Hand-over note after the customer visit.

The customer is a young company that builds machines for joineries. Its users still seal glass into door and window sashes with a hand gun. They want a glass sealant dispensing gantry that lays the silicone bead between pane and frame by itself. The first units must be in joineries this year, and details will change between them. After that, expect 60 a year.

- **Work:** sashes from 500 × 300 mm to 2.0 × 1.3 m, up to 150 mm thick and 150 kg. The frame stands up to 65 mm above the glass. One person slides them on from trolleys 850 mm high. Sizes come mixed and without drawings, so the machine must find the glass and its corners.
- **Bead:** a 5 × 5 mm fillet along all four sides, within 0.5 mm of its line, laid at 200 mm/s. Travel between beads at 400 mm/s. Allow for 2 kg of extra pull at the nozzle.
- **Sealant:** stiff silicone in straight-sided 20 L pails of 280 mm bore.
- **Supply:** 220 V single phase, rated 5.16 kW, and air at 6 bar.
- **Space:** 3.3 m of floor length, moving parts included, under a 4 m ceiling. The main machine must fit lengthways into a lorry that is 2.45 m wide inside. Everything together stays under 800 kg.
- **Stops:** when power fails or someone presses stop, nothing may fall.
- **Surroundings:** wood dust, and joiners who do their own repairs with parts from a catalogue.
- **Cost:** 15,000 euros to build, so that a small joinery can afford one.

How it is made, and by whom, is open.

**Design reasoning**

**The frame beside the bead**

The largest sash sets the travel, the heaviest sets the bed, and the frame that stands 65 mm above the glass sets the nozzle.

Either the sash moves or the nozzle does. A 2.0 m sash that passes under a fixed bridge needs 4 m of floor, and I have 3.3 m. So the sash lies still and the gantry travels, with 2220 mm along the bed, 1614 mm across it and 220 mm of height.

The tip works 4.5 mm from the frame and 4 mm above the glass. A vertical nozzle would have to stay thinner than 9 mm for 61 mm upwards. I lean a sturdier one, 13 mm thick, 17° away from the frame instead. A leaning nozzle must turn at every corner, so the head gets a fourth axis of 370°. The tip lies on that axis, and turning doesn't shift the bead.

An air-driven probe finds the glass with a small wheel. Its plunger runs 30 mm ahead of the tip and feels the corner. Lifted, the probe is 74 mm above the glass and clears the frame. There a lock in its cylinder catches it.

**Carrying and clamping 150 kg**

Nine rubber-sleeved rollers at 258 mm pitch carry the work at 850 mm. A heavy sash spans at least three of them, so each takes 1470 / 3 = 490 N. The tubes are 38 × 3 mm, and 500 N in the middle bends one by almost 5 mm. The deck lies 7.7 mm below.

Acetal stops along the front leave 400 mm between neighbours, so a 500 mm sash reaches two. One rodless air cylinder presses against them: π/4 × 63² × 0.6 = 1870 N, against 0.8 × 1470 = 1180 N of skidding friction. It pushes through a wheel, which leaves a long door free to swing. The opening runs from 189 to 1439 mm.

**Four axes, one motor size**

For the long travel I compare a ball screw with a rack. At 400 mm/s a 10 mm lead means 2400 rpm, and a 32 mm screw of 2.4 m length whirls near 700 rpm. Racks it is, with one motor on each side.

The reduction can be a planetary gearbox or a toothed belt. In-line gearboxes would still fit the lorry, at about 2.35 m, but the cost aim decides for a 5 to 1 belt between two milled plates. The same drive serves the cross axis.

All motors are 750 W servos with 2.4 N·m rated torque, so joiners stock few spares. Moving masses are estimates.

- **Along:** each motor gives 2.4 × 5 × 0.9 / 0.015 = 720 N. Moving 190 kg at 2 m/s² takes 380 N from both.
- **Across:** 55 kg takes 110 N of 720 N.
- **Height:** a 16 × 10 ball screw gives 2.4 × 2π × 0.9 / 0.01 = 1357 N. Slide, head and the extra 2 kg weigh about 245 N. This motor has a power-off brake.
- **Turn:** a 4 to 1 belt gives 8.6 N·m. Swinging the head takes perhaps 2 N·m; the drag of the sealant swivel must be measured.

At the motor's peak the pinion pushes with 2300 N. It overhangs its bearing by 36 mm, which puts 4.2 kN on a 6004 rated 5 kN static, and the belt's pull can add about 0.3 kN. That is close, but only at peak.

The beam is a 140 × 180 × 4 mm tube. With 540 N in the middle of 1836 mm it sags 0.03 mm. Its width comes from the rail and rack that lie side by side on top.

The turning spindle's bearings are 63 mm apart and the tip hangs 359 mm below the lower one, so 0.01 mm of play becomes nearly 0.06 mm. A wave spring takes out the bearings' own play. Their outer rings slide in the housing, and what that fit leaves must be measured at the tip.

**Straight rails on a welded bed**

At 60 a year, with changes coming, I want no moulds or patterns. Bed, beam and pump stand are sawn steel tube, welded. Covers are laser-cut or punched sheet, folded. Carriage and slide are milled from 6061 plate. Spindle and nozzles are turned from stainless bar.

A 2.8 m weldment isn't straight enough for rails. Milling seats and shoulders along it takes many hours on a very long machine, which the cost aim speaks against. I weld on flat bars, stress-relieve and straighten the frame, then grind, drill and ream the bars in one set-up. That takes a long machine too, if for less work, and its price is still to be asked. Each rail and rack on these bars is pushed against a row of dowels. Slots above the uprights take up what the bed is off in width.

**From pail to tip**

A metering pump on the head would start the bead more crisply, but pump, gearbox and motor add over 10 kg to a slide of 23 kg. I put them on the pail, and a suck-back valve at the nozzle cuts the bead.

Two air cylinders pull a follower plate into the pail. At 2.5 bar they give 2 × 4536 × 0.25 = 2270 N. The plate rises 28 mm clear of the rim and stops 6 mm above the pail's floor, which leaves about 0.5 L, with what stays round its coned edge.

The pump moves 3 mL a turn. At its relief pressure of 120 bar it needs 12 × 3 / 2π = 5.7 N·m, and the 10 to 1 gearbox gives 21.6. At 150 rpm it feeds 7.5 mL/s; the bead at 200 mm/s uses 2.5.

The hose climbs a mast on the ram and drops to a swivel above the hollow spindle. It stays out of the cable chains, so it can be changed alone.

**Wires that move, and the order of building**

Three cable chains follow the three straight axes. Each motor has its own unbroken cables, with power and signals on opposite sides of the chain. The head's loom and air line wind like clock springs in a flat cassette round the spindle. The drives sit in a box with filtered vents, shut by a sealed side panel, away from the dust. Screen and buttons stand on a separate console.

The bed comes first, then electrics, clamp, deck and rollers. The bed's rails and racks follow, then uprights and beam. The rack drives are built and tensioned on the bench. Carriage, slide and head come next. Covers go on with the group that they close, and console and pump come last. The slide's cover has an open slot, so it comes off without parting the sealant pipe.

**Against the brief**

- **Sash size and thickness:** met. The reach is 2220 × 1614 mm, the clamp opens to 1439 mm, and a 150 mm sash passes 50 mm under the carriage.
- **150 kg:** the rollers carry it. The single clamp can't square the longest, heaviest door, whose middle lies far from it: round the first stop it turns with 1870 × 0.285 = 530 N·m, against some 1180 × 0.68 = 800 N·m of skidding. The clamp must move to between the second and third stops. Until then such a door needs a push by hand, through the open gate. To be tested.
- **Loading height:** met, 850 mm.
- **Finding glass and corners:** provided for by the probe; to be tested on mixed sashes.
- **Bead speed:** the pump's volume is enough. I expect about 80 bar, to be tested.
- **Bead within 0.5 mm:** to be tested. Rack backlash takes 0.15 mm of it. The spindle housing's H7 bore can leave 0.036 mm round its bearings, or 0.2 mm at the tip. So the bore must be matched to them, and the errors of racks, corner switch and pull at the nozzle added up.
- **Travel:** met, 500 mm/s against 400.
- **2 kg at the nozzle:** met on drive force.
- **Pail:** met, the wiper is made for a 280 mm bore.
- **Supply:** met. At rated torque and top speed the six motors give 3 × 400 + 226 + 30 + 377 = 1833 W. With 150 W for the 24 V supply, that leaves 3177 W for losses. No cylinder needs more than 6 bar.
- **Length, width, height:** met without the fence, at 2.92 of 3.3 m, 2.21 of 2.45 m and 3.54 of 4 m with the ram raised.
- **Mass:** missed once the fence is there. I estimate 600 kg of made pieces, 140 kg of bought ones and 10 kg of cables and hoses, 750 kg in all. A fence some 12 m long could weigh only 50 / 12 = 4 kg a metre, and steel mesh with its posts weighs more. To be weighed with it.
- **Nothing falls:** met for slide and ram at a power cut or a pressed stop: the brake of a 2.4 N·m motor holds the slide's 245 × 0.01 / 2π = 0.39 N·m, and check valves hold the ram. If the air goes too, as when a power cut stops the compressor, a plain cylinder would let the probe sink by up to 80 mm. This one locks at its upper end. It gets there on the air still in its line, about 100 mL for a stroke of 9 mL. Whether the lock catches every time is to be tested.
- **Dust and repairs:** filtered vents, louvres that open downwards and sealed roller bearings are in; motors, rails, belts and valves are catalogue parts. Dust life is to be tested.
- **Cost:** not costed. Belt drives, ground bars and the absence of moulds serve it. The parts list must be priced against the 15,000 euros before release.
- **First units this year:** not shown. The fence has to be drawn first, and delivery times asked.

The console has a small footprint and, standing loose, tips at about 50 N at the desk by my estimate, even on its 20 mm floor plate. So a lug on each side takes an M12 anchor into a concrete floor. Someone who leans on the desk with 500 N pulls each anchor with (500 − 50) × 1.1 / (2 × 0.135) = 1.8 kN, under the 4 kN or so that an M12 expansion anchor may carry even in cracked concrete. The lugs hang 22 mm above the floor, so each anchor is set with a nut of its own before a second one holds the lug. The anchors come in the box and aren't drawn.

The gravest miss is that the axes run unguarded. Before release the machine must get its own fence, whose gate halts gantry and clamp through the stop relay, and the pump must move outward to stand beyond it. Only 3.30 − 2.92 = 0.38 m of floor length and 800 − 750 = 50 kg are left for the fence, and it adds cost. Still to be worked out are a gate that lets the largest sash in from its trolley, panels so near the gantry that no hand may reach through, the pump's hose and cables from its new place, and where the machine can lose weight. The model has no fence or gate, and has the pump too far in.

design.py (build123d, millimetres) builds the pieces and their assembly, and ends with product, the parts list, where each made piece names the folder of its shop programs. Its other words: bodies: what moves as one, the first standing still; joins: how the copies of a body hold; joints: a tree, each at 0 in the pose drawn; stops: copies that meet at the end of a range; couples: gears, screws, belts and cables; followers: pushed along until they touch; cables: drawn only; order: each copy with the way it comes from, and how far; show: about six seconds of the product at work; pushed: stays until it is moved on; carries: the load of its use; yearly: how many are made in a year; spec: the ratings, loads, sizes and flows of such a product; drives: what moves each axis; tools: tool points with their payload; tolerances: datums, sizes and fits that matter, by piece. Part 1 of 6:

FILE: design.py
"""Glass sealant dispensing gantry: roller bed, X-Y-Z gantry with a turning nozzle head, console and pail pump."""

import math
from contextlib import contextmanager

from build123d import *


# ---------------------------------------------------------------- standards
X, Y, Z = Vector(1, 0, 0), Vector(0, 1, 0), Vector(0, 0, 1)
BOTH = (-1, 1)
CUT = Mode.SUBTRACT
G18, G14, G38, G12 = 9.73, 13.16, 16.66, 20.96  # ISO 228 pipe threads
PITCH = {3: 0.5, 4: 0.7, 5: 0.8, 6: 1, 8: 1.25, 10: 1.5, 12: 1.75, 16: 2, G18: 0.907, G14: 1.337, G38: 1.337, G12: 1.814}
TAP_DRILL = {3: 2.5, 4: 3.3, 5: 4.2, 6: 5, 8: 6.8, 10: 8.5, 12: 10.2, 16: 14, G18: 8.8, G14: 11.8}
CLEAR = {3: 3.4, 4: 4.5, 5: 5.5, 6: 6.6, 8: 9, 10: 11}
COUNTERBORE = {4: (8, 4.5), 5: (10, 5.5), 6: (11, 6.5)}  # diameter, depth
CAP_HEAD = {3: (5.5, 2.5), 4: (7, 3), 5: (8.5, 4), 6: (10, 5), 8: (13, 6), 10: (16, 8)}  # ISO 4762: head, key
BUTTON_HEAD = {3: (5.7, 1.65, 2), 4: (7.6, 2.2, 2.5), 5: (9.5, 2.75, 3), 6: (10.5, 3.3, 4)}  # ISO 7380: head, height, key
BEARING = {6000: (10, 15.1, 26, 8), 7001: (12, 17.1, 28, 8), 6002: (15, 20.4, 32, 9), 6004: (20, 27, 42, 12), 6005: (25, 32, 47, 12)}  # bore, inner ring, outside, width
LEAD_IN, TIGHT = 0.5, 0.02  # chamfer of a seat; interference of a bearing or dowel that is pressed in
DOWEL_D, DOWEL_SLIP, VENT_D = 10, 10.3, 4
PIN_D, PIN_SLIP, PIN_DEPTH = 4, 4.02, 6  # the head's dowels, their reamed slip holes, and how deep they are pressed in
GLAND_THREAD, GLAND_PITCH, WASHER_T = 20, 1.5, 1.6
LOOM_HOLE, LEAD_HOLE = 30, 14  # for grommets
RIVET_NUT = {4: (6, 9, 0.8, 10, 4.5), 5: (7, 10, 1, 12, 5.5)}  # hole, head, head's height, length under it, thread
CLINCH_HOLE, STANDOFF_HOLE = 4.2, 7.1  # self-clinching nut M3 and standoff M5
EARTH_LUG_T, EARTH_LUG_L, SPRING_WASHER_T = 1.7, 15.75, 1.2
SHEET = 1.5  # covers and panels; bent at an inner radius of one thickness
DRILL_POINT = 0.3  # a 118 degree point is this many diameters long

# profile rails: rail width and height, screw, depth of its counterbore, height over the block, block width and length, its hole pitch along and across,
# the depth of its threads, and the counterbore of the plate that it carries
RAIL_20 = dict(w=20, h=17.5, screw=5, sink=8.5, top=30, block_w=44, block_l=77.5, along=36, across=32, thread=6, plate_sink=8.5)
RAIL_15 = dict(w=15, h=15, screw=4, sink=5.3, top=28, block_w=34, block_l=61.4, along=26, across=26, thread=5, plate_sink=7.5)
RAIL_PITCH = 60
MODULE, PINION_TEETH, BACKLASH = 1.5, 20, 0.15
RACK_STEP = math.pi * MODULE
PINION_R = MODULE * PINION_TEETH / 2
RACK_W, RACK_H, RACK_HOLE, RACK_PITCH = 20, 22, 14, 200  # width, tips to back, tips to screws, between screws
BELT_PITCH, BELT_W, BELT_LAND, PULLEY_HALF = 5, 15, 0.57, 8.5  # HTD 5M
MOTOR_SIDE, MOTOR_L, BRAKE_L, MOTOR_FLANGE = 80, 120, 40, 7  # 80 mm AC servo
MOTOR_PILOT, MOTOR_PCD, MOTOR_SHAFT, MOTOR_SHAFT_L = 70, 90, 19, 35
MOTOR_HOLE = MOTOR_PCD / 2 * math.sqrt(0.5)
MOTOR_KEY_Z, MOTOR_KEY_FLOOR = 20.5, 6  # keyway 6 x 25
MOTOR_TEETH, BELT_OFF_MOTOR = 20, 28  # the motor's pulley, and its middle from the flange
CLAMP_HUB_SCREW = (15, 6, -17.5)  # where the screw across that pulley's slit hub bears
SWITCH_D, SWITCH_L, SWITCH_GAP, NEAR_GAP = 12, 50, 2, 1  # M12 x 1 inductive switch: set 2 from a steel dog, and 1 from aluminium or a screw head

# ---------------------------------------------------------------- bed: origin on the floor under its middle
BED_L, BED_W, BED_TOP = 2800, 1760, 800
FLANK = BED_W / 2
SIDE_H, FRAME_W, FRAME_WALL = 160, 80, 3
CAP_T, LIGHT_WALL, BRACKET_T = 3, 2, 3
INSIDE = FLANK - FRAME_W
LEG_X, LEG_W, LEG_TOP = 990, 120, BED_TOP - SIDE_H
FOOT_T, FOOT_TOE, GUSSET_H, GUSSET_T, JACK_X = 20, 58, 105, 6, 90
SILL_Z, SILL_H = 80, 120
SILL_TOP = SILL_Z + SILL_H
CROSS_W, CROSS_H, CROSS_WALL, CROSS_TOP = 40, 60, 2.5, BED_TOP - 4  # the deck lies 7.7 under the rollers; 500 N at its middle bends a roller 4.9
CROSS_X = (-1360, -1000, -356, -224, 172, 568, 964, 1360)
DECK_SCREW_X, DECK_SCREW_Y, DECK_HALF, SEAM = 10, 770, INSIDE - 0.5, 0.5
CLAMP_X, CLAMP_GAP = -290, 52
END_DECK = (-BED_L / 2, CROSS_X[1])
LEFT_DECK = (CROSS_X[1], CLAMP_X - CLAMP_GAP / 2)
MAIN_DECK = (CLAMP_X + CLAMP_GAP / 2, CROSS_X[5])
PANEL_X, PANEL_Z, PANEL_INSET = (3, 1012), (194, 646), 22
PANEL_SCREW_Z = (PANEL_Z[0] + PANEL_INSET, PANEL_Z[1] - PANEL_INSET)
POST_SCREW_X = PANEL_X[0] + PANEL_INSET
STRIP_W, STRIP_T = 54, 6
STRIP_SLOT_L, STRIP_SLOT_W, STRIP_SLOT_PITCH, STRIP_SLOTS, STRIP_SLOT_Y = 75, 8, 130, 21, 868
ROLLERS, ROLLER_PITCH, LAST_ROLLER_X = 9, 258, 1355
ROLLER_X = [LAST_ROLLER_X - k * ROLLER_PITCH for k in range(ROLLERS)]
ROLLER_D, ROLLER_TUBE, ROLLER_WALL, ROLLER_HALF, JOURNAL = 44, 38, 3, 815, 15
PILLOW_Y, PILLOW_H, PILLOW_L, PILLOW_BOLTS, PILLOW_FOOT = 835, 22, 80, 63, 7  # KP002
PILLOW_INSERT, PILLOW_SET_SCREW, JOURNAL_PLAY = (-13, 5), -10, 0.03
ROLLER_Z = BED_TOP + STRIP_T + PILLOW_H
ROLLER_TOP = ROLLER_Z + ROLLER_D / 2
STOP_X, STOP_Y, STOP_L, STOP_T, STOP_H, STOP_SCREWS = (-525, -25, 475, 975), 856, 100, 24, 80, 60  # the clamp presses between the first two; the first is behind the console
PAD_T, RAIL_PAD_W, RACK_PAD_W = 8, 30, 25
DATUM_PITCH, DATUM_LAND, DATUM_DEPTH = 360, 8, 8  # a row of dowels along each pad
X_RAIL_Z, X_RAIL_L, X_RACK_Z, X_RACK_TEETH, X_RACK_PAD_L = 768, 2760, 716, 540, 2670
X_PINION_Z = X_RACK_Z - RACK_HOLE + MODULE - PINION_R
STOP_CORNER, STOP_SINK, BUFFER_CORNER = 2, (19, 17), 3
BUFFER_PAD = 50
BUFFER_BLOCK, BUFFER_BLOCK_H, BUFFER_UP, BUFFER_SCREWS, BUFFER_D, BUFFER_L = 55, 49, 35, 32, 30, 25
X_BUFFER_X, X_BUFFER_Z = 1370, 690
DOG_L, DOG_W, DOG_T = 30, 20, 12
OVERTRAVEL = 4  # from the end of a range to the edge of its dog: the limit trips outside the range and before the buffer
DOG_PAST = OVERTRAVEL + DOG_L / 2
X_SWITCH_Z = 658
TRAY_W, TRAY_H, TRAY_T, TRAY_ARM, TRAY_ARM_L = 100, 30, 2, 40, 115
X_TRAY, X_TRAY_ARMS, X_CHAIN_Y, X_CHAIN_FIXED = (-330, 1150), (-40, 420, 880), 968, -150
CLAMP_L, CLAMP_BODY, CLAMP_BORE, CLAMP_STROKE = 1570, (84, 88), 63, 1250  # rodless cylinder
CLAMP_SEAT_Y, CLAMP_SCREWS, CLAMP_SCREW_SEAT, CLAMP_PARKED = 760, 60, 44, CLAMP_STROKE / 2
CLAMP_Z, CLAMP_SEAT_T = BED_TOP - 100, 6
CLAMP_SLIDER_TOP, CLAMP_PAD_H, CLAMP_PAD_SCREWS = BED_TOP + 6, 35, 90
CLAMP_WHEEL_D, CLAMP_WHEEL_Z, CLAMP_STUD_L = 60, (11, 41), 30
SASH_AT, SASH_L, SASH_W, SASH_H, SASH_RAIL, GLASS_TOP, GLASS_T = (345, -495), 600, 550, 55, 75, 40, 20

# electrics behind the right front panel
BOX_X, BOX_Z, BOX_DEPTH = (30, 940), (190, 650), 120
BOX_BACK = -INSIDE + BOX_DEPTH
CHASSIS_X, CHASSIS_Z, CHASSIS_T, STANDOFF_L = (60, 910), (215, 625), 6, 12
CHASSIS_FACE = BOX_BACK - STANDOFF_L - CHASSIS_T
STANDOFFS = [(x, z) for x in (CHASSIS_X[0] + 40, CHASSIS_X[1] - 40) for z in (CHASSIS_Z[0] + 15, CHASSIS_Z[1] - 15)]
LUG, LUG_T = 12, 3  # each device stands on a foot with a screw above and below it
DEVICES = {  # width, height, depth, and the middle of each copy
    "Servo drive": (55, 160, 150, [(135 + 75 * k, 520) for k in range(6)]),
    "Controller": (150, 90, 75, [(680, 540)]),
    "Stop relay": (23, 100, 110, [(820, 540)]),
    "Circuit breaker": (36, 85, 70, [(840, 320)]),
    "Mains filter": (60, 100, 45, [(750, 320)]),
    "Contactor": (45, 80, 85, [(650, 320), (570, 320)]),
    "Terminal row": (260, 70, 45, [(395, 320)]),
    "Power supply": (97, 159, 30, [(170, 320)]),
}
AXES = ("front x", "rear x", "y", "z", "c", "metering")  # in the order of their drives
GLANDS = [f"{axis} {lead}" for axis in AXES for lead in ("motor", "encoder")] + ["earth", "pump earth", "brake", "switches", "console", "pump control", "clamp", "console stop", "pump stop", "mains"]
GLAND_X, GLAND_Y = {name: 116 + 37.5 * k for k, name in enumerate(GLANDS)}, -INSIDE + 45
ISOLATOR_AT, FAN_AT, FAN_SCREWS = (-INSIDE + 55, 600), (-INSIDE + 52, 520), 71.5
OUTLET_AT, FILTER_T = (FAN_AT[0], 440), 10
DOOR_GAP, DOOR_RIB, DOOR_SEAL_T = 4, (3, 20), 6  # a rim on the panel's back enters the frame's opening, with a foam seal round it
DOOR_X, DOOR_Z = (FRAME_W / 2 + DOOR_GAP, LEG_X - LEG_W / 2 - DOOR_GAP), (SILL_TOP + DOOR_GAP, LEG_TOP - DOOR_GAP)
CLAMP_VALVE_AT, VALVE_SCREWS, CLAMP_REGULATOR_AT, REGULATOR_SCREWS = (200, 560), 36, (880, 420), 24
CHASSIS_EARTH, BOX_EARTH_X, PANEL_EARTH = (240, 395), 80, (-300, -120)

# ---------------------------------------------------------------- belt reducer: origin on the pinion's axis at the mounting face
REDUCER_TEETH, REDUCER_BELT = 100, 120
BASE_T, PLATE_T, POST_L, POST_D = 15, 12, 27, 14
MOTOR_FACE = BASE_T + POST_L + PLATE_T
REDUCER_X, REDUCER_HALF = (-85, 182), 85
REDUCER_POSTS = [(x, s * y) for x, y in ((-66, 66), (160, 48)) for s in BOTH]
REDUCER_BOLTS = [(x, s * 76) for x in (55, 170) for s in BOTH]
PINION_Z, PINION_NECK, PINION_SEAT, PINION_PASS = (-42, -18), 25, 19, 38
KEY_Z, SLOT_TRAVEL = 29, 4

# ---------------------------------------------------------------- gantry: origin on the beam's lower front edge, at its middle
X_PINION = 75
GANTRY = Vector(-82 * RACK_STEP - X_PINION, 0, 1070)
X_RANGE = (-655, 1565)
BEAM_W, BEAM_H, BEAM_L, BEAM_WALL = 140, 180, 2020, 4
BEAM_FOOT_T, BEAM_FOOT_Y = 12, (880, 1000)
UPRIGHT_Y, UPRIGHT_T, UPRIGHT_CAP_T = FLANK + PAD_T + RAIL_20["top"], 10, 10
UPRIGHT_TOP, UPRIGHT_KNEE, UPRIGHT_BOTTOM = -BEAM_FOOT_T - UPRIGHT_CAP_T, -250, -475
UPRIGHT_BACK, UPRIGHT_BROW, UPRIGHT_FRONT = -190, 5, 205
UPRIGHT_OUTLINE = [(UPRIGHT_BROW, UPRIGHT_TOP), (UPRIGHT_FRONT, UPRIGHT_KNEE), (UPRIGHT_FRONT, UPRIGHT_BOTTOM), (UPRIGHT_BACK, UPRIGHT_BOTTOM), (UPRIGHT_BACK, UPRIGHT_TOP)]
X_BLOCKS, X_SWITCH_X, RIB_X = (-145, 160), -150, -50
BEAM_BOLTS = [(x, y) for x in (-125, -15) for y in (897, 985)]
BEAM_DOWEL, BEAM_PORT, PORT_D, PORT_CLEAR = (-70, 897), (-85, 960), 50, 60
DRIVE_COVER_D = 186  # from the upright's inner face
COVER_SCREWS_FRONT, COVER_SCREWS_BACK, COVER_NOTCH_X, COVER_NOTCH = (-280, -450), (-60, -450), -150, (50, 92)
X_JUNCTION, JUNCTION_SCREWS, JUNCTION_DEPTH, UPRIGHT_EARTHS = (-135, -215), 90, 60, [(-80, -265), (-80, -170)]
X_CHAIN_END, X_CHAIN_SEAT = -100, -520
Y_FRONT_RAIL_Z, Y_TOP_RAIL_X, Y_RAIL_L, Y_RACK_TEETH, Y_RACK_PAD_T = 20, -110, 1940, 404, 12
Y_PINION = -52
Y_RACK_X = Y_PINION + PINION_R - MODULE + RACK_HOLE
Y_BUFFER_Y, Y_BUFFER_Z, Y_SWITCH_Z = 965, 85, 143
Y_CHAIN_X, Y_TRAY_Z, Y_TRAY, Y_TRAY_ARMS, Y_CHAIN_FIXED, Y_PORT = -202, 45, (-1000, -70), (-860, -500, -200), -112, (10, 65)
CHAIN_W, CHAIN_H, CHAIN_LINK, CHAIN_SCREWS = 90, 35, 40, 60
X_LOOP, Y_LOOP, Z_LOOP = 322, -865, 630  # where each chain begins to bend
Z_CHAIN_W, Z_CHAIN_H, Z_CHAIN_LINK, Z_CHAIN_LINKS, Z_CHAIN_SCREWS = 46, 26, 32, 6, 26

# ---------------------------------------------------------------- carriage: origin on the back plate's rear face, level with the saddle's top
PLATE, HALF = 15, 98
CARRIAGE = GANTRY + Vector(PAD_T + RAIL_20["top"], -125 * RACK_STEP, BEAM_H + PAD_T + RAIL_20["top"] + PLATE)
BEAM_AT = GANTRY - CARRIAGE
Y_RANGE = (-218, 1396)
Y_BLOCK_Y, SADDLE_L, BACK_Z = 59, 290, (-253, 417)
SADDLE_SCREWS, Y_SWITCH_Y, EDGE_SCREW = (-82, -25, 25, 82), 83, (PLATE / 2, -HALF, -120)
BRACE_L, BRACE_H, BRACE_T, BRACE_Y, BRACE_SCREWS = 110, 125, 10, 91, (25, 85)
RISER_H, RISER_W, Z_RAIL_Y, Z_RAIL_MID, Z_RAIL_L = 22, 20, 59, 80, 660
SCREW_X, SCREW_LEAD, SCREW_THREAD = 40, 10, 470  # ball screw 16 x 10
SCREW_KEY_Z, SCREW_KEY_FLOOR = 43, 3.2  # keyway 3 x 20 in its end
HEAD_BLOCK_T, HEAD_BLOCK_L, HEAD_BLOCK_SCREWS = 20, 62, (-85, -30, 30, 85)
RETAINER_T, RETAINER_SCREWS = 5, 23
TAIL_H, TAIL_SCREWS = 20, 24
Z_MOTOR_PLATE_T, Z_BELT = 8, 56
Z_MOTOR_FACE = BACK_Z[1] + HEAD_BLOCK_T
Z_PLATE_SCREWS = [(x, s * 58) for x in (24, 48) for s in BOTH]
Z_SWITCH_AT, Y_JUNCTION, SWITCH_WIRE_Z, BACK_EARTHS = (-22, 212), (25, 195), 145, [(-25, 130), (84, 230)]
Z_CHAIN_Y, Z_CHAIN_FIXED = 70, 318
Y_CHAIN_SEAT, Y_CHAIN_GAP = 4.5, 14
HOOD_FRONT, HOOD_TOP, HOOD_SCREW_X = 13, 490, 38
REAR_COVER_BACK, REAR_COVER_KNEE, REAR_COVER_RIDGE, REAR_COVER_TOP = -294, 300, -153, 492
REAR_COVER_SCREWS = [(PLATE / 2, 12), (PLATE / 2, 290), (-165, -PLATE / 2)]
LOUVRE_L, LOUVRE_W, LOUVRE_H, LOUVRE_PITCH = 90, 20, 8, 45
REAR_LOUVRES = [(-151, 62 + k * LOUVRE_PITCH) for k in range(6)]

# ---------------------------------------------------------------- slide: origin on the slide plate's front face, level with the shelf's underside
SLIDE = CARRIAGE + Vector(2 * PLATE + RISER_H + RAIL_15["top"], 0, 122)
Z_RANGE = (-210, 10)
SLIDE_Z, Z_BLOCKS = (-135, 355), (-85, 235)
SCREW_AT = SCREW_X + CARRIAGE.X - SLIDE.X
NUT_BLOCK_Z, NUT_BLOCK_HALF, NUT_BLOCK_BACK, NUT_PCD, NUT_ANGLES = (60, 100), 47, 22, 38, (45, 90, 135, 225, 270, 315)
NUT_BLOCK_SCREWS = [(s * 39, z) for s in BOTH for z in (70, 88)]
SHELF_L, SHELF_SCREWS, C_X = 265, (-75, -25, 25, 75), 167
HOUSING_D, HOUSING_FLANGE, HOUSING_PCD, HOUSING_H, HOUSING_LIP = 66, 96, 82, 80, 3
HOUSING_CAP_T, HOUSING_CAP_PCD, HOUSING_FLANGE_T = 5, 56, 10
SPINDLE_Z, SPINDLE_COLLAR, SPINDLE_FLAT, SPINDLE_FLAT_R = (-60, 140), 30, (-52, -32), 9
SPINDLE_D, SPINDLE_NOSE, WAVE_SPRING_H = 24, 20, 2
SPINDLE_BEARINGS = (HOUSING_LIP, HOUSING_H - WAVE_SPRING_H - BEARING[6005][3])
C_TEETH, C_BELT, C_BELT_Z = 80, 100, 106
UPPER_Z, UPPER_X, UPPER_HALF = C_BELT_Z + BELT_OFF_MOTOR - PLATE_T, (4, 242), 61
UPPER_POSTS, LONG_POST_THREAD = [(x, s * 52) for x in (20, 232) for s in BOTH], 12
SWIVEL_POSTS, SWIVEL_FLANGE_T, SWIVEL_BUSH, C_SWITCH_AT = 35, 8, 12, (50, 0)
C_DOG_X, C_DOG_L, C_DOG_W, C_DOG_T, C_DOG_SWING = C_X - 26, 32, 8, 5, 42  # a swinging dog stops the head 5 degrees past each end of its range
C_DOG_PIN, C_DOG_EYE, C_DOG_GAP, C_DOG_STOP = 10, 8, 0.5, 14
SWIVEL_Z = UPPER_Z + PLATE_T + POST_L + 2
SWIVEL_H, STANDPIPE_L = 60, 175
FRONT_COVER_X, FRONT_COVER_Z = (-15, 268), (-5, 365)
FRONT_COVER_SCREWS = [(-PLATE / 2, 35), (-PLATE / 2, 210)]
FRONT_LOUVRES = [(75, 62 + k * LOUVRE_PITCH) for k in range(4)]
BOARD_AT, BOARD_L, BOARD_W, BOARD_SCREWS, BOARD_STAND = (-20, 310), 100, 60, (92, 52), 8
BOARD_PLUGS = {"trunk": 28, "head": -14, "home": -34}  # along its lower edge
Z_CHAIN_MOVING = 296
SHELF_PORT, SLIDE_EARTHS = (60, 66), [(85, 250), (38, 315)]
COIL_D, COIL_ROOM, COIL_RIM_H, COIL_FLOOR_T, COIL_GATE = 194, 176, 8, 2, (228, 266)  # a cassette of two decks under the shelf, for the head's loom and air line
COIL_PCD, COIL_SCREWS, COIL_DECK = (COIL_D + COIL_ROOM) / 2, (30, 120, 210, 300), COIL_RIM_H + COIL_FLOOR_T
DRUM_D, DRUM_SLOT_X, DRUM_SLOT_W, DRUM_PINS = 64, 21, 6, 38

# ---------------------------------------------------------------- head: origin at the spindle's lower end
# It travels toward -y with the frame on its -x side, so the nozzle leans away from the frame and the probe rides inboard.
# With the probe lifted, all but the nozzle is 74 or more above the glass; a sash of 150 stands 65 above a pane of 20.
HEAD = SLIDE + Vector(C_X, 0, SPINDLE_Z[0])
C_MIDDLE = 45  # half way between the first side of a pane and the last
C_RANGE, C_FLAG_AT = (C_MIDDLE - 185, C_MIDDLE + 185), (C_SWITCH_AT[0] * math.cos(math.radians(C_MIDDLE)), -C_SWITCH_AT[0] * math.sin(math.radians(C_MIDDLE)))
HUB_HALF, HUB_BACK, HUB_H, HEAD_PLATE_Y, HEAD_PLATE_T = 17, 25, 38, 62, 8
HUB_SCREWS, HUB_PINS = [(s * 10, z) for s in BOTH for z in (9, 29)], [(0, 6), (0, 32)]
HEAD_OUTLINE = [(-28, HUB_H, 4), (28, HUB_H, 4), (104, -18, 4), (104, -180, 6), (112, -192, 4), (112, -215, 4), (5, -215, 4), (5, -110, 6), (-78, -110, 4), (-78, -10, 4)]
NOZZLE_LEAN, NOZZLE_STEP, NOZZLE_L, TURRET_AF, TURRET_T, TURRET_Z = 17, 120, 80, 50, 16, -190
NOZZLE_D, NOZZLE_AF, NOZZLE_FLATS = 13, 11, (4, 16)
NOZZLE_SHANK, NOZZLE_BORE_L = 11.5, 45  # its thread, and the wide part of its bore
NOZZLE_REACH = TURRET_AF / 2 + NOZZLE_L
TURRET_X = NOZZLE_REACH * math.sin(math.radians(NOZZLE_LEAN))  # which brings the tip onto the C axis
TIP_Z = TURRET_Z - NOZZLE_REACH * math.cos(math.radians(NOZZLE_LEAN))
PORT_R, FEED_Y, MANIFOLD_X, MANIFOLD_Z = 11, 30, (9, 53), (-215, -160)
MANIFOLD_SCREWS, MANIFOLD_PINS = [(44, -170), (16, -205)], [(16, -170), (44, -205)]
INDEX_R, INDEX_PINS = 18, (180, 300)  # two dowels locate the turret in either position
PROBE_X, PROBE_BODY_Z, PROBE_SCREWS, PROBE_STROKE = 82, (-160, -20), (-145, -35), 80
PROBE_TABLE_Z, PROBE_TABLE_SCREWS = (-190, -90), (-160, -110)
PROBE_ARM_Y, PROBE_ARM_T, PROBE_ARM_W, PROBE_WAY_Y, PROBE_WHEEL_D, PROBE_WHEEL_Z = HEAD_PLATE_Y - 40, 10, 20, HEAD_PLATE_Y - 18, 24, -288  # the probe's switches pass behind the idle nozzle
PROBE_AXLE = (PROBE_X - PROBE_ARM_W / 2, PROBE_ARM_Y + PROBE_ARM_T / 2, PROBE_WHEEL_Z)
CORNER_SWITCH_AT, HEIGHT_SWITCH_AT, SWITCH_SCREWS = (PROBE_X, -266), (102, -180), 16
FINGER_AHEAD, FINGER_D, FINGER_Z = 30, 6, -289  # the corner switch's plunger leads the tip, 8 to 14 above the glass: over a 5 x 5 bead
HEIGHT_POST = (HEIGHT_SWITCH_AT[0], HEIGHT_SWITCH_AT[1] - 24.5)  # its head holds the plunger pressed in, until the glass lifts the wheel
HEAD_VALVES, REGULATOR_AT = [(-64, -70), (-41, -70)], (0, -68)

# ---------------------------------------------------------------- console: origin on the floor under its middle, front toward -y
CONSOLE_AT, CONSOLE_TURN = (-123, -1519, 0), 80
CONSOLE_HALF, PLINTH, COLUMN, DESK = 190, 150, 88, 128
CONSOLE_FOOT, PLINTH_TOP, SHOULDER, NECK, NAPE, CONSOLE_H = 40, 125, 150, 950, 1010, 1150
COVE_R, BROW_R = 50, 20
DESK_FRONT = (-112, 1088)
DESK_SLOPE = math.degrees(math.atan2(CONSOLE_H - DESK_FRONT[1], DESK - DESK_FRONT[0]))
BROW = CONSOLE_H - 2 * DESK * math.tan(math.radians(DESK_SLOPE))
DESK_PLANE = Location((0, (DESK + DESK_FRONT[0]) / 2, (CONSOLE_H + DESK_FRONT[1]) / 2), (DESK_SLOPE, 0, 0))
FASCIA_L, FASCIA_W, FASCIA_T, FASCIA_SCREWS = 366, 236, 3, (352, 218)
SCREEN_AT, SCREEN_CUT, SCREEN_DEPTH, SCREEN_CLIPS = (66, 0), (192, 138), 30, 120  # 7 inch panel
BUTTONS = {"Lamp button": (-118, 52), "Start button": (-143, 4), "Reset button": (-66, 18), "Stop button": (-116, -58)}
TOGGLES, BUTTON_HOLE = [(-72, 68), (-60, -58)], 22.5
HANDLE_Z, HANDLE_SPAN, HANDLE_SEAT = 1030, 132, 8
FLOOR_T, FLOOR_Z, FEET, FLOOR_GLANDS = 20, CONSOLE_FOOT - 10, (350, 270), 50
ANCHOR_LUG_X = 168  # puts the lugs' holes 20 outside the console's sides

# ---------------------------------------------------------------- pump: origin on the floor under the pail
PUMP_AT, PUMP_TURN = (-115, 1500, 0), -41
STAND_TUBE, STAND_LEGS, STAND_FOOT_T, STAND_RAIL_Z = 40, (500, 300), 8, 120
TABLE_L, TABLE_W, TABLE_T, TABLE_TOP = 560, 360, 8, 580
TABLE_RIB_Y, TABLE_EARTH, RAM_REGULATOR_AT = 70, (250, -112), (-250, -112)
STATION_X, STATION_Y, STATION, STATION_BUTTONS, STATION_SCREWS = 228, 120, (68, 106, 54), 50, 82  # a control station for each hand
RAM_X, RAM_SIDE, RAM_L, RAM_SCREWS, RAM_RANGE = 222, 95, 578, 72, (-300, 100)  # ISO 15552, 80 x 450
RAM_PORT, CHECK_VALVE_L = (0, -RAM_SIDE / 2, 25), 35
CROSSHEAD_Z, CROSSHEAD_T, CROSSHEAD_L, CROSSHEAD_W = 1560, 20, 510, 70
PAIL_BORE, PAIL_H = 280, 380
PAIL_POST_X, PAIL_POST_T, PAIL_POST_W, PAIL_POST_H, PAIL_LUG_L = 160, 12, 40, 400, 29  # they keep the pail down when the follower is drawn out
PAIL_STOP_D, PAIL_STOP_H, PAIL_STOP_ANGLES = 16, 50, (235, 305)  # two pins make a vee that centres the pail
FOLLOWER_Z, FOLLOWER_T, FOLLOWER_D, FOLLOWER_NOSE, WIPER_GROOVE, WIPER_Z = 888, 42, 276, (248, 16), 263, (21, 33)
BLEED_AT, BLEED_STICK_L, VACUUM_VALVE_AT, GAUGE_OUT = (-70, 80), 370, (70, 80), 40
FOLLOWER_TOP = FOLLOWER_Z + FOLLOWER_T
WIPER_D, SUCTION_D, SUCTION_SEAL = PAIL_BORE + 2.5, 30, (42, 2.3)  # the recess takes an O-ring 36 x 3
TIE_X, TIE_D, PUMP_PCD, PUMP_BODY_Z = 80, 20, 118, (100, 190)
PUMP_SHELF_Z, GEARBOX_L, GEARBOX_PILOT, GEARBOX_PCD, COUPLING_Z = 1195, 123, 60, 70, (1128, 1192)
MAST_D, MAST_L, MAST_FOOT_T, MAST_SCREWS, EYE_REACH, EYE_T = 25, 1580, 8, 60, 45, 4
AIR_SET_X, RAM_VALVE_X = -150, 150
HOSE_LOOP = [(-340, 1375, (-0.6, -0.3, -1)), (-472, 1110, (0, 0, -1)), (-400, 985, (1, 0, -0.5)), (-175, 885, (1, 0, -0.6)), (-35, 745, (0.5, 0, -1))]  # over the spindle


# ================================================================ features
def facing(at, way, x_dir=None):
    """A place whose z points along way."""
    way = Vector(way)
    return Location(Plane(origin=at, x_dir=x_dir or (Y if abs(way.X) > 0.9 else X - way * way.X), z_dir=way))


def row(count, pitch):
    return [(k - (count - 1) / 2) * pitch for k in range(count)]


def grid(a, b, at=(0, 0)):
    return [(at[0] + s * a / 2, at[1] + t * b / 2) for s in BOTH for t in BOTH]


def ring(pcd, angles=(45, 135, 225, 315), at=(0, 0)):
    return [(at[0] + pcd / 2 * math.cos(math.radians(a)), at[1] + pcd / 2 * math.sin(math.radians(a))) for a in angles]


def on_x(x, spots):
    return [(x, y, z) for y, z in spots]


def on_y(y, spots):
    return [(x, y, z) for x, z in spots]


def on_z(z, spots):
    return [(x, y, z) for x, y in spots]


def span(size, middle=0):
    return middle - size / 2, middle + size / 2


def across(axis, at):
    """The sketch plane across an axis, and the way that the axis points."""
    return {"x": (Plane.YZ.offset(at), X), "y": (Plane.XZ.offset(-at), Y), "z": (Plane.XY.offset(at), Z)}[axis]


def block(x, y, z, mode=Mode.ADD):
    with Locations((min(x), min(y), min(z))):
        Box(abs(x[1] - x[0]), abs(y[1] - y[0]), abs(z[1] - z[0]), align=(Align.MIN,) * 3, mode=mode)


def prism(outline, axis, reach, mode=Mode.ADD):
    """An outline across an axis, extruded over reach. A third number is that corner's radius."""
    plane, way = across(axis, min(reach))
    area = sum(a[0] * b[1] - b[0] * a[1] for a, b in zip(outline, outline[1:] + outline[:1]))
    with BuildSketch(plane, mode=Mode.PRIVATE) as sketch:
        Polygon(*[p[:2] for p in outline[:: 1 if area > 0 else -1]], align=None)
        for u, v, r in (p for p in outline if len(p) > 2 and p[2]):
            fillet(sketch.vertices().sort_by_distance((u, v, 0))[0], r)
    extrude(sketch.sketch, abs(reach[1] - reach[0]), dir=way, mode=mode)


def plate(u, v, axis, reach, r=0, mode=Mode.ADD):
    prism([(u[0], v[0], r), (u[1], v[0], r), (u[1], v[1], r), (u[0], v[1], r)], axis, reach, mode)


def box_tube(u, v, wall, axis, reach):
    plate(u, v, axis, reach, 2 * wall)
    plate((u[0] + wall, u[1] - wall), (v[0] + wall, v[1] - wall), axis, reach, wall, CUT)


def rounds(d, spots, way, length, mode=Mode.ADD):
    with Locations(*[facing(at, way) for at in spots]):
        Cylinder(d / 2, length, align=(Align.CENTER, Align.CENTER, Align.MIN), mode=mode)


def hexagon(af, z, mode=Mode.ADD):
    prism(ring(af / math.cos(math.pi / 6), range(0, 360, 60)), "z", z, mode)


def turned(profile, spots=((0, 0, 0),), way=Z, mode=Mode.ADD):
    """A profile of (diameter, z) revolved about way, at each spot."""
    with BuildPart(mode=Mode.PRIVATE) as body:
        with BuildSketch(Plane.XZ):
            Polygon(*[(d / 2, z) for d, z in profile], align=None)
        revolve(axis=Axis.Z)
    with Locations(*[facing(at, way) for at in spots]):
        add(body.part, mode=mode)


def drill(d, spots, way, depth, blind=False):
    if blind:
        turned([(0, 0), (d, 0), (d, depth), (0, depth + DRILL_POINT * d)], spots, way, CUT)
    else:
        rounds(d, spots, way, depth, CUT)


def tap(size, spots, way, depth):
    """A blind tapped hole: the drill runs three pitches deeper than the thread."""
    core, end = TAP_DRILL[size], depth + 3 * PITCH[size]
    turned([(0, 0), (size, 0), (size, depth), (core, depth), (core, end), (0, end + DRILL_POINT * core)], spots, way, CUT)


def counterbore(size, spots, way, through, depth=None):
    d, depth = COUNTERBORE[size][0], depth or COUNTERBORE[size][1]
    turned([(0, 0), (d, 0), (d, depth), (CLEAR[size], depth), (CLEAR[size], through), (0, through)], spots, way, CUT)


def seat(d, at, way, depth):
    """A bore with a lead-in."""
    turned([(0, 0), (d + 2 * LEAD_IN, 0), (d, LEAD_IN), (d, depth), (0, depth)], [at], way, CUT)


def slots(width, travel, spots, angle, axis, reach):
    plane, way = across(axis, min(reach))
    with BuildSketch(plane, mode=Mode.PRIVATE) as sketch:
        with Locations(*spots):
            SlotCenterToCenter(travel, width, rotation=angle)
    extrude(sketch.sketch, abs(reach[1] - reach[0]), dir=way, mode=CUT)


def offset_path(path, by):
    """The corners of a path moved to its left."""
    normals = [Vector(a[1] - b[1], b[0] - a[0]).normalized() for a, b in zip(path, path[1:])]
    shifts = [normals[0], *((m + n) / (1 + m.dot(n)) for m, n in zip(normals, normals[1:])), normals[-1]]
    return [(p[0] + by * s.X, p[1] + by * s.Y) for p, s in zip(path, shifts)]


def folded(path, axis, reach, t=SHEET):
    """Bent sheet, t thick to the left of path, with an inner radius of t. A third number is a larger radius of path at that corner."""
    turns = [(b[0] - a[0]) * (c[1] - b[1]) > (b[1] - a[1]) * (c[0] - b[0]) for a, b, c in zip(path, path[1:], path[2:])]
    radii = [(*p, 2 * t if left else t)[2] for p, left in zip(path[1:], turns)]
    right = [(*p[:2], r) for p, r in zip(path, [0, *radii, 0])]
    left = [(*p, r) for p, r in zip(offset_path(path, t), [0, *(r - t if left else r + t for r, left in zip(radii, turns)), 0])]
    prism(right + left[::-1], axis, reach)


def louvres(spots, side):
    """Hoods pressed out of a sheet whose inner face is y = 0, open downward."""
    end, edge, crest = LOUVRE_L / 2, LOUVRE_W / 2, side * LOUVRE_H
    with BuildPart(mode=Mode.PRIVATE) as hood:
        prism([(0, -edge), (crest, -edge), (0, edge)], "x", span(LOUVRE_L))
        prism([(-end, 0), (end, 0), (end - LOUVRE_H, crest), (LOUVRE_H - end, crest)], "z", span(LOUVRE_W), Mode.INTERSECT)
    for lift, mode in ((SHEET, Mode.ADD), (0, CUT)):
        with Locations(*on_y(side * lift, spots)):
            add(hood.part, mode=mode)


def rail_holes(length):
    return row(int((length - 14) // RAIL_PITCH) + 1, RAIL_PITCH)


def rack_holes(teeth):
    return row(int(teeth * RACK_STEP // RACK_PITCH) + 1, RACK_PITCH)


def belt_radius(teeth):
    return teeth * BELT_PITCH / (2 * math.pi)


def belt_span(big, teeth):
    """Centre distance of a belt of so many teeth round a big pulley and the motor's."""
    r1, r2, c = belt_radius(big), belt_radius(MOTOR_TEETH), teeth * BELT_PITCH / 4
    for _ in range(30):
        a = math.asin((r1 - r2) / c)
        c = (teeth * BELT_PITCH - r1 * (math.pi + 2 * a) - r2 * (math.pi - 2 * a)) / (2 * math.cos(a))
    return c


def round_turret(angle, r):
    """x and z of a point of the nozzle turret, so many degrees on from the working nozzle."""
    a = math.radians(NOZZLE_LEAN + angle)
    return TURRET_X - r * math.sin(a), TURRET_Z - r * math.cos(a)


REDUCER_SPAN = belt_span(REDUCER_TEETH, REDUCER_BELT)
Z_MOTOR_X = SCREW_X - belt_span(MOTOR_TEETH, Z_BELT)
C_MOTOR_X = C_X - belt_span(C_TEETH, C_BELT)
C_DOG_SCREWS = [tuple(Vector(-C_DOG_STOP, -s * (C_DOG_W + CAP_HEAD[5][0]) / 2).rotate(Axis.Z, s * C_DOG_SWING) + X * C_DOG_X)[:2] for s in BOTH]
MOTOR_HOLES = grid(2 * MOTOR_HOLE, 2 * MOTOR_HOLE)
X_BLOCK_SCREWS = [p for x in X_BLOCKS for p in grid(RAIL_20["along"], RAIL_20["across"], (x, X_RAIL_Z - GANTRY.Z))]
X_REDUCER_SCREWS = [(X_PINION - x, X_PINION_Z - GANTRY.Z + y) for x, y in REDUCER_BOLTS]
TOP_BLOCK_SCREWS = [p for s in BOTH for p in grid(RAIL_20["across"], RAIL_20["along"], (BEAM_AT.X + Y_TOP_RAIL_X, s * Y_BLOCK_Y))]
FRONT_BLOCK_SCREWS = [p for s in BOTH for p in grid(RAIL_20["along"], RAIL_20["across"], (s * Y_BLOCK_Y, BEAM_AT.Z + Y_FRONT_RAIL_Z))]
Y_REDUCER_SCREWS = [(BEAM_AT.X + Y_PINION - x, y) for x, y in REDUCER_BOLTS]
Z_RAIL_SCREWS = [(s * Z_RAIL_Y, Z_RAIL_MID + z) for s in BOTH for z in rail_holes(Z_RAIL_L)]
Z_BLOCK_SCREWS = [p for s in BOTH for z in Z_BLOCKS for p in grid(RAIL_15["across"], RAIL_15["along"], (s * Z_RAIL_Y, z))]
BRACE_SPOTS = [(s * BRACE_Y, d) for s in BOTH for d in BRACE_SCREWS]
TAIL_TOP = BACK_Z[1] - SCREW_THREAD
CHAIN_AT, CHAIN_NOTCH_TOP = BEAM_AT.X + Y_CHAIN_X, 45
DECK_SCREWS = [(x + s * DECK_SCREW_X, t * DECK_SCREW_Y) for x in CROSS_X for s in BOTH for t in BOTH]
FEED_X = round_turret(0, PORT_R)[0]


def pair(pitch, at, upright=True):
    """Two screws about a middle, one above the other or side by side."""
    return [(at[0], at[1] + s * pitch / 2) if upright else (at[0] + s * pitch / 2, at[1]) for s in BOTH]


def device_screws(name):
    w, h, d, places = DEVICES[name]
    return [p for at in places for p in pair(h + LUG, at)]


# ================================================================ made pieces: bed
def make_side_beam():
    with BuildPart() as beam:
        box_tube((0, FRAME_W), (-SIDE_H, 0), FRAME_WALL, "x", span(BED_L - 2 * CAP_T))
    return beam.part


def make_side_beam_cap():
    with BuildPart() as cap:
        plate(span(FRAME_W), span(SIDE_H), "x", span(CAP_T), 2 * FRAME_WALL)
        drill(VENT_D, [(-CAP_T / 2, 0, 20 - SIDE_H / 2)], X, CAP_T)  # vent
    return cap.part


def make_leg():
    with BuildPart() as leg:
        box_tube(span(LEG_W), span(FRAME_W), FRAME_WALL, "z", (FOOT_T, LEG_TOP))
        drill(RIVET_NUT[5][0], [(0, -FRAME_W / 2, z) for z in PANEL_SCREW_Z], Y, FRAME_WALL)
    return leg.part


def make_middle_post():
    with BuildPart() as post:
        box_tube(span(FRAME_W), span(FRAME_W), FRAME_WALL, "z", (0, LEG_TOP - SILL_TOP))
        drill(RIVET_NUT[5][0], [(s * POST_SCREW_X, -FRAME_W / 2, z - SILL_TOP) for s in BOTH for z in PANEL_SCREW_Z], Y, FRAME_WALL)
    return post.part


def make_sill():
    with BuildPart() as sill:
        box_tube(span(FRAME_W), (0, SILL_H), FRAME_WALL, "x", span(2 * LEG_X - LEG_W))
    return sill.part


def make_end_rail():
    with BuildPart() as rail:
        box_tube(span(FRAME_W), (-FRAME_W, 0), FRAME_WALL, "y", span(2 * INSIDE))
    return rail.part


def make_cross_member():
    with BuildPart() as member:
        box_tube(span(CROSS_W), (-CROSS_H, 0), CROSS_WALL, "y", span(2 * INSIDE))
        drill(RIVET_NUT[4][0], on_z(0, grid(2 * DECK_SCREW_X, 2 * DECK_SCREW_Y)), -Z, CROSS_WALL)
    return member.part


def make_foot_plate():
    with BuildPart() as foot:
        plate((-LEG_W / 2, LEG_W / 2 + FOOT_TOE), span(FRAME_W), "z", (0, FOOT_T), 6)
        drill(16, [(JACK_X, 0, 0)], Z, FOOT_T)  # levelling screw
    return foot.part


def make_foot_gusset():
    with BuildPart() as gusset:
        prism([(0, 0), (FOOT_TOE - 4, 0), (FOOT_TOE - 4, 8), (5, GUSSET_H), (0, GUSSET_H)], "y", span(GUSSET_T))
    return gusset.part


def make_edge_strip():
    """Carries the rollers' blocks and the stops; it is plug-welded through its slots."""
    with BuildPart() as strip:
        block(span(BED_L), (0, STRIP_W), span(STRIP_T))
        slots(STRIP_SLOT_W, STRIP_SLOT_L - STRIP_SLOT_W, [(x, FLANK - STRIP_SLOT_Y) for x in row(STRIP_SLOTS, STRIP_SLOT_PITCH)], 0, "z", span(STRIP_T))
        drill(5, on_z(STRIP_T / 2, [p for x in ROLLER_X for p in pair(PILLOW_BOLTS, (x, FLANK - PILLOW_Y), False)]), -Z, STRIP_T)
        drill(6, on_z(STRIP_T / 2, [p for x in STOP_X for p in pair(STOP_SCREWS, (x, FLANK - STOP_Y), False)]), -Z, STRIP_T)
    return strip.part


def pad_sizes(name):
    """Length, width, thickness, screws, and the y of the edge that lies against the dowels."""
    if "rail" in name:
        length = X_RAIL_L if name[0] == "X" else Y_RAIL_L
        return length, RAIL_PAD_W, PAD_T, rail_holes(length), RAIL_20["w"] / 2
    length, teeth, thick = (X_RACK_PAD_L, X_RACK_TEETH, PAD_T) if name[0] == "X" else (round(Y_RACK_TEETH * RACK_STEP), Y_RACK_TEETH, Y_RACK_PAD_T)
    return length, RACK_PAD_W, thick, rack_holes(teeth), RACK_H - RACK_HOLE


def datum_spots(length, datum):
    return [(x, datum + PIN_D / 2) for x in row(length // DATUM_PITCH + 1, DATUM_PITCH)]


def pad(name):
    """Flat bar under a rail or rack. The weldment is stress-relieved and straightened to 0.4; then all its pads are ground, drilled and reamed in one set-up."""
    length, width, thick, holes, datum = pad_sizes(name)
    with BuildPart() as bar:  # no mill takes the weldment, so dowels stand for a milled shoulder
        block(span(length), (datum + DATUM_LAND - width, datum + DATUM_LAND), (0, thick))
        drill(5, [(x, 0, thick) for x in holes], -Z, thick)
        drill(PIN_D - TIGHT, on_z(thick, datum_spots(length, datum)), -Z, thick)
    return bar.part


def make_x_rail_pad():
    return pad("X rail pad")


def make_x_rack_pad():
    return pad("X rack pad")


def make_y_rail_pad():
    return pad("Y rail pad")


def make_y_rack_pad():
    return pad("Y rack pad")


def make_buffer_pad():
    with BuildPart() as bar:
        block(span(BUFFER_PAD), span(BUFFER_PAD), (0, PAD_T))
        drill(6, on_z(PAD_T, pair(BUFFER_SCREWS, (0, 0))), -Z, PAD_T)
    return bar.part


def make_switch_dog():
    with BuildPart() as dog:
        block(span(DOG_L), span(DOG_W), (0, DOG_T))
    return dog.part


def make_tray_arm():
    with BuildPart() as arm:
        box_tube(span(TRAY_ARM), (-TRAY_ARM, 0), LIGHT_WALL, "y", (0, TRAY_ARM_L))
    return arm.part


def tray(reach, fixed):
    """A channel along x for a cable chain, whose end is screwed down at fixed."""
    with BuildPart() as channel:
        folded([(-TRAY_W / 2, TRAY_H), (-TRAY_W / 2, 0), (TRAY_W / 2, 0), (TRAY_W / 2, TRAY_H)], "x", reach, TRAY_T)
        drill(CLEAR[4], on_z(TRAY_T, pair(CHAIN_SCREWS, (fixed, 0))), -Z, TRAY_T)
    return channel.part


def make_x_chain_tray():
    with BuildPart() as channel:
        add(tray(X_TRAY, X_CHAIN_FIXED + CHAIN_LINK / 2))
        slots(72, 50, [(X_CHAIN_FIXED - 85, 0)], 0, "z", (0, TRAY_T))
    return channel.part


def make_y_chain_tray():
    return tray(Y_TRAY, Y_CHAIN_FIXED - CHAIN_LINK / 2)


def make_clamp_seat():
    """A stirrup under two cross members."""
    half, top = (CROSS_X[3] - CROSS_X[2] + CLAMP_SEAT_T) / 2, CROSS_TOP - CROSS_H - CLAMP_Z
    with BuildPart() as stirrup:
        folded([(-half, top), (-half, -CLAMP_SEAT_T), (half, -CLAMP_SEAT_T), (half, top)], "y", span(50), CLAMP_SEAT_T)
        drill(6, on_z(0, pair(CLAMP_SCREWS, (0, 0), False)), -Z, CLAMP_SEAT_T)
    return stirrup.part


def deck(reach):
    middle = sum(reach) / 2
    with BuildPart() as sheet:
        plate(span(reach[1] - reach[0] - 2 * SEAM), span(2 * DECK_HALF), "z", (0, SHEET), 2)
        drill(CLEAR[4], [(x - middle, y, 0) for x, y in DECK_SCREWS if reach[0] < x < reach[1]], Z, SHEET)
    return sheet.part


def make_end_deck():
    return deck(END_DECK)


def make_left_deck():
    return deck(LEFT_DECK)


def make_main_deck():
    return deck(MAIN_DECK)


def make_side_panel():
    length, height = PANEL_X[1] - PANEL_X[0], PANEL_Z[1] - PANEL_Z[0]
    with BuildPart() as panel:
        plate(span(length), span(height), "y", (-SHEET, 0), 6)
        drill(CLEAR[5], on_y(0, grid(length - 2 * PANEL_INSET, height - 2 * PANEL_INSET)), -Y, SHEET)
    return panel.part


def door_rim(length):
    with BuildPart() as bar:
        block(span(length), (0, DOOR_RIB[1]), span(DOOR_RIB[0]))
    return bar.part


def make_door_rail():
    return door_rim(DOOR_X[1] - DOOR_X[0])


def make_door_stile():
    return door_rim(DOOR_Z[1] - DOOR_Z[0] - 2 * DOOR_RIB[0])


def make_roller_tube():
    with BuildPart() as tube:
        rounds(ROLLER_TUBE, [(0, 0, -ROLLER_HALF)], Z, 2 * ROLLER_HALF)
        drill(ROLLER_TUBE - 2 * ROLLER_WALL, [(0, 0, -ROLLER_HALF)], Z, 2 * ROLLER_HALF)
    return tube.part


def make_roller_sleeve():
    with BuildPart() as sleeve:
        rounds(ROLLER_D, [(0, 0, 6 - ROLLER_HALF)], Z, 2 * ROLLER_HALF - 12)
        drill(ROLLER_TUBE + 0.1, [(0, 0, -ROLLER_HALF)], Z, 2 * ROLLER_HALF)
    return sleeve.part


def make_roller_stub():
    """Welded into the tube's end."""
    plug, shoulder, end = ROLLER_TUBE - 2 * ROLLER_WALL - 0.3, PILLOW_Y + PILLOW_INSERT[0] - ROLLER_HALF, PILLOW_Y + 8 - ROLLER_HALF
    journal = JOURNAL - JOURNAL_PLAY
    with BuildPart() as stub:
        turned([(0, -15), (plug - 2, -15), (plug, -14), (plug, 0), (ROLLER_TUBE, 0), (ROLLER_TUBE, 4), (20, 4), (20, shoulder), (journal, shoulder), (journal, end - 1), (journal - 2, end), (0, end)])
    return stub.part


def make_edge_stop():
    with BuildPart() as stop:
        plate(span(STOP_L), span(STOP_T), "z", (0, STOP_H), STOP_CORNER)
        for d, depth in ((CLEAR[6], STOP_H), STOP_SINK):
            drill(d, on_z(STOP_H, pair(STOP_SCREWS, (0, 0), False)), -Z, depth)
    return stop.part

def make_buffer_block():
    with BuildPart() as stop:
        plate(span(BUFFER_BLOCK), span(BUFFER_BLOCK), "z", (0, BUFFER_BLOCK_H), BUFFER_CORNER)
        counterbore(6, on_z(BUFFER_BLOCK_H, pair(BUFFER_SCREWS, (0, 0))), -Z, BUFFER_BLOCK_H)
        tap(8, [(-BUFFER_BLOCK / 2, 0, BUFFER_UP)], X, 18)
    return stop.part


def make_clamp_pad():
    """Rides on the rodless cylinder. It presses through a wheel, so that a long door is free to swing square against the stops."""
    with BuildPart() as pusher:
        block(span(40), span(CLAMP_PAD_SCREWS + 30), (0, CLAMP_PAD_H))
        counterbore(6, on_z(CLAMP_PAD_H, pair(CLAMP_PAD_SCREWS, (0, 0))), -Z, CLAMP_PAD_H)
        drill(16, [(0, 0, CLAMP_PAD_H)], -Z, CLAMP_PAD_H)
    return pusher.part


def make_electrics_box():
    """Origin on the outside of its back wall. Its walls meet corner to corner, and are welded there and to the frame."""
    (x0, x1), (z0, z1), corner, shut = BOX_X, BOX_Z, 2 * SHEET + 1, SHEET + 0.3
    with BuildPart() as box:
        folded([(x1, -BOX_DEPTH), (x1, 0), (x0, 0), (x0, -BOX_DEPTH)], "z", (z0 + corner, z1 - corner))
        folded([(-BOX_DEPTH, z0), (0, z0), (0, z1), (-BOX_DEPTH, z1)], "x", (x0 + corner, x1 - corner))
        for x in ((x0, x0 + SHEET), (x1 - SHEET, x1)):
            block(x, (-BOX_DEPTH, -corner), (z0 + shut, z1 - shut))
        for z in ((z0, z0 + SHEET), (z1 - SHEET, z1)):
            block((x0 + shut, x1 - shut), (-BOX_DEPTH, -corner), z)
        drill(STANDOFF_HOLE, on_y(0, STANDOFFS), -Y, SHEET)
        drill(CLEAR[4], on_y(0, pair(REGULATOR_SCREWS, CLAMP_REGULATOR_AT)), -Y, SHEET)
        drill(CLINCH_HOLE, on_y(0, pair(VALVE_SCREWS, CLAMP_VALVE_AT)), -Y, SHEET)
        drill(GLAND_THREAD + 0.5, [(x, GLAND_Y - BOX_BACK, z0) for x in GLAND_X.values()], Z, SHEET)
        drill(BUTTON_HOLE, [(x1, ISOLATOR_AT[0] - BOX_BACK, ISOLATOR_AT[1])], -X, SHEET)
        for x, (y, z) in ((x0, FAN_AT), (x1 - SHEET, OUTLET_AT)):
            drill(CLEAR[4], on_x(x, grid(FAN_SCREWS, FAN_SCREWS, (y - BOX_BACK, z))), X, SHEET)
            slots(6, 50, [(y - BOX_BACK, z + up) for up in row(6, 11)], 0, "x", (x, x + SHEET))
    return box.part


def make_electrics_chassis():
    with BuildPart() as chassis:
        plate(CHASSIS_X, CHASSIS_Z, "y", (0, CHASSIS_T), 5)
        drill(CLEAR[5], on_y(0, STANDOFFS), Y, CHASSIS_T)
        drill(4, on_y(0, [p for name in DEVICES for p in device_screws(name)]), Y, CHASSIS_T)
        drill(5, on_y(0, [CHASSIS_EARTH]), Y, CHASSIS_T)
    return chassis.part


# ================================================================ made pieces: gantry
def make_beam():
    with BuildPart() as beam:
        box_tube((-BEAM_W, 0), (0, BEAM_H), BEAM_WALL, "y", span(BEAM_L - 2 * CAP_T))
        drill(PORT_D, [(BEAM_PORT[0], s * BEAM_PORT[1], 0) for s in BOTH], Z, BEAM_WALL)  # cable ways
        drill(PORT_D, on_x(-BEAM_W, [Y_PORT]), X, BEAM_WALL)
    return beam.part


def make_beam_cap():
    with BuildPart() as cap:
        plate((-BEAM_W, 0), (0, BEAM_H), "y", span(CAP_T), 2 * BEAM_WALL)
    return cap.part


def from_upright(spots):
    return [(x, y - UPRIGHT_Y) for x, y in spots]


def make_beam_foot():
    """Cut through, so one piece serves both ends."""
    with BuildPart() as foot:
        plate((-BEAM_W - 8, 8), [y - UPRIGHT_Y for y in BEAM_FOOT_Y], "z", span(BEAM_FOOT_T), 3)
        drill(8, on_z(BEAM_FOOT_T / 2, from_upright(BEAM_BOLTS)), -Z, BEAM_FOOT_T)
        drill(DOWEL_D - TIGHT, on_z(BEAM_FOOT_T / 2, from_upright([BEAM_DOWEL])), -Z, BEAM_FOOT_T)
        drill(PORT_CLEAR, on_z(BEAM_FOOT_T / 2, from_upright([BEAM_PORT])), -Z, BEAM_FOOT_T)
    return foot.part


def make_upright_cap():
    """Its slots take up what the welded bed is off in width."""
    with BuildPart() as cap:
        plate((UPRIGHT_BACK - SHEET, UPRIGHT_BROW), (BEAM_FOOT_Y[0] - UPRIGHT_Y, DRIVE_COVER_D + SHEET), "z", span(UPRIGHT_CAP_T), 3)
        slots(CLEAR[8], SLOT_TRAVEL, from_upright(BEAM_BOLTS), 90, "z", span(UPRIGHT_CAP_T))
        slots(DOWEL_SLIP, SLOT_TRAVEL, from_upright([BEAM_DOWEL]), 90, "z", span(UPRIGHT_CAP_T))
        drill(PORT_CLEAR, on_z(UPRIGHT_CAP_T / 2, from_upright([BEAM_PORT])), -Z, UPRIGHT_CAP_T)
    return cap.part


def upright(side):
    """Its inner face is y = 0; side is the way outward."""
    out, face = Y * side, side * UPRIGHT_T
    with BuildPart() as cheek:
        prism([(x, z, 3 if z < UPRIGHT_TOP else 0) for x, z in UPRIGHT_OUTLINE], "y", (0, face))
        counterbore(5, on_y(face, X_BLOCK_SCREWS), -out, UPRIGHT_T)
        drill(6, on_y(face, X_REDUCER_SCREWS), -out, UPRIGHT_T)
        drill(PINION_PASS, [(X_PINION, face, X_PINION_Z - GANTRY.Z)], -out, UPRIGHT_T)
        drill(SWITCH_D, [(X_SWITCH_X, face, X_SWITCH_Z - GANTRY.Z)], -out, UPRIGHT_T)
        tap(4, [(UPRIGHT_FRONT, face / 2, z) for z in COVER_SCREWS_FRONT], -X, 8)
        tap(4, [(UPRIGHT_BACK, face / 2, z) for z in COVER_SCREWS_BACK], X, 8)
        if side > 0:
            drill(4, on_y(face, pair(JUNCTION_SCREWS, X_JUNCTION)), -out, UPRIGHT_T)
    return cheek.part


def make_front_upright():
    return upright(-1)


def make_rear_upright():
    return upright(1)


def make_upright_rib():
    with BuildPart() as rib:
        prism([(0, 0), (120, 0), (120, -10), (10, -190), (0, -190)], "x", span(GUSSET_T))
    return rib.part


def make_x_chain_bracket():
    with BuildPart() as bracket:
        folded([(-BRACKET_T, 75), (-BRACKET_T, -BRACKET_T), (X_CHAIN_Y - UPRIGHT_Y + CHAIN_W / 2, -BRACKET_T)], "x", (0, 2 * CHAIN_LINK), BRACKET_T)
        drill(CLEAR[4], on_z(0, pair(CHAIN_SCREWS, (CHAIN_LINK / 2, X_CHAIN_Y - UPRIGHT_Y))), -Z, BRACKET_T)
    return bracket.part


def drive_cover_band(side):
    with BuildPart() as band:
        folded(UPRIGHT_OUTLINE[:4], "y", (0, side * DRIVE_COVER_D))
        drill(CLEAR[4], [(UPRIGHT_FRONT, side * UPRIGHT_T / 2, z) for z in COVER_SCREWS_FRONT], X, SHEET)
        if side > 0:
            plate(span(COVER_NOTCH[0], COVER_NOTCH_X), span(2 * COVER_NOTCH[1]), "z", (UPRIGHT_BOTTOM - SHEET, UPRIGHT_BOTTOM), 12, CUT)  # open, so that the cover comes off past the cables
    return band.part


def make_front_cover_band():
    return drive_cover_band(-1)


def make_rear_cover_band():
    return drive_cover_band(1)


def make_drive_cover_back():
    with BuildPart() as back:
        block(span(SHEET), (0, DRIVE_COVER_D), (UPRIGHT_BOTTOM - SHEET, UPRIGHT_TOP - SEAM))
        drill(CLEAR[4], [(-SHEET / 2, UPRIGHT_T / 2, z) for z in COVER_SCREWS_BACK], X, SHEET)
    return back.part


def make_drive_cover_face():
    brow, knee, toe, heel = offset_path(UPRIGHT_OUTLINE[:4], SHEET)
    back, top = UPRIGHT_BACK - SHEET, UPRIGHT_TOP - SEAM
    with BuildPart() as face:
        prism([(brow[0] + 1, top), (*knee, 3), (*toe, 3), (back, heel[1]), (back, top)], "y", span(SHEET))
    return face.part
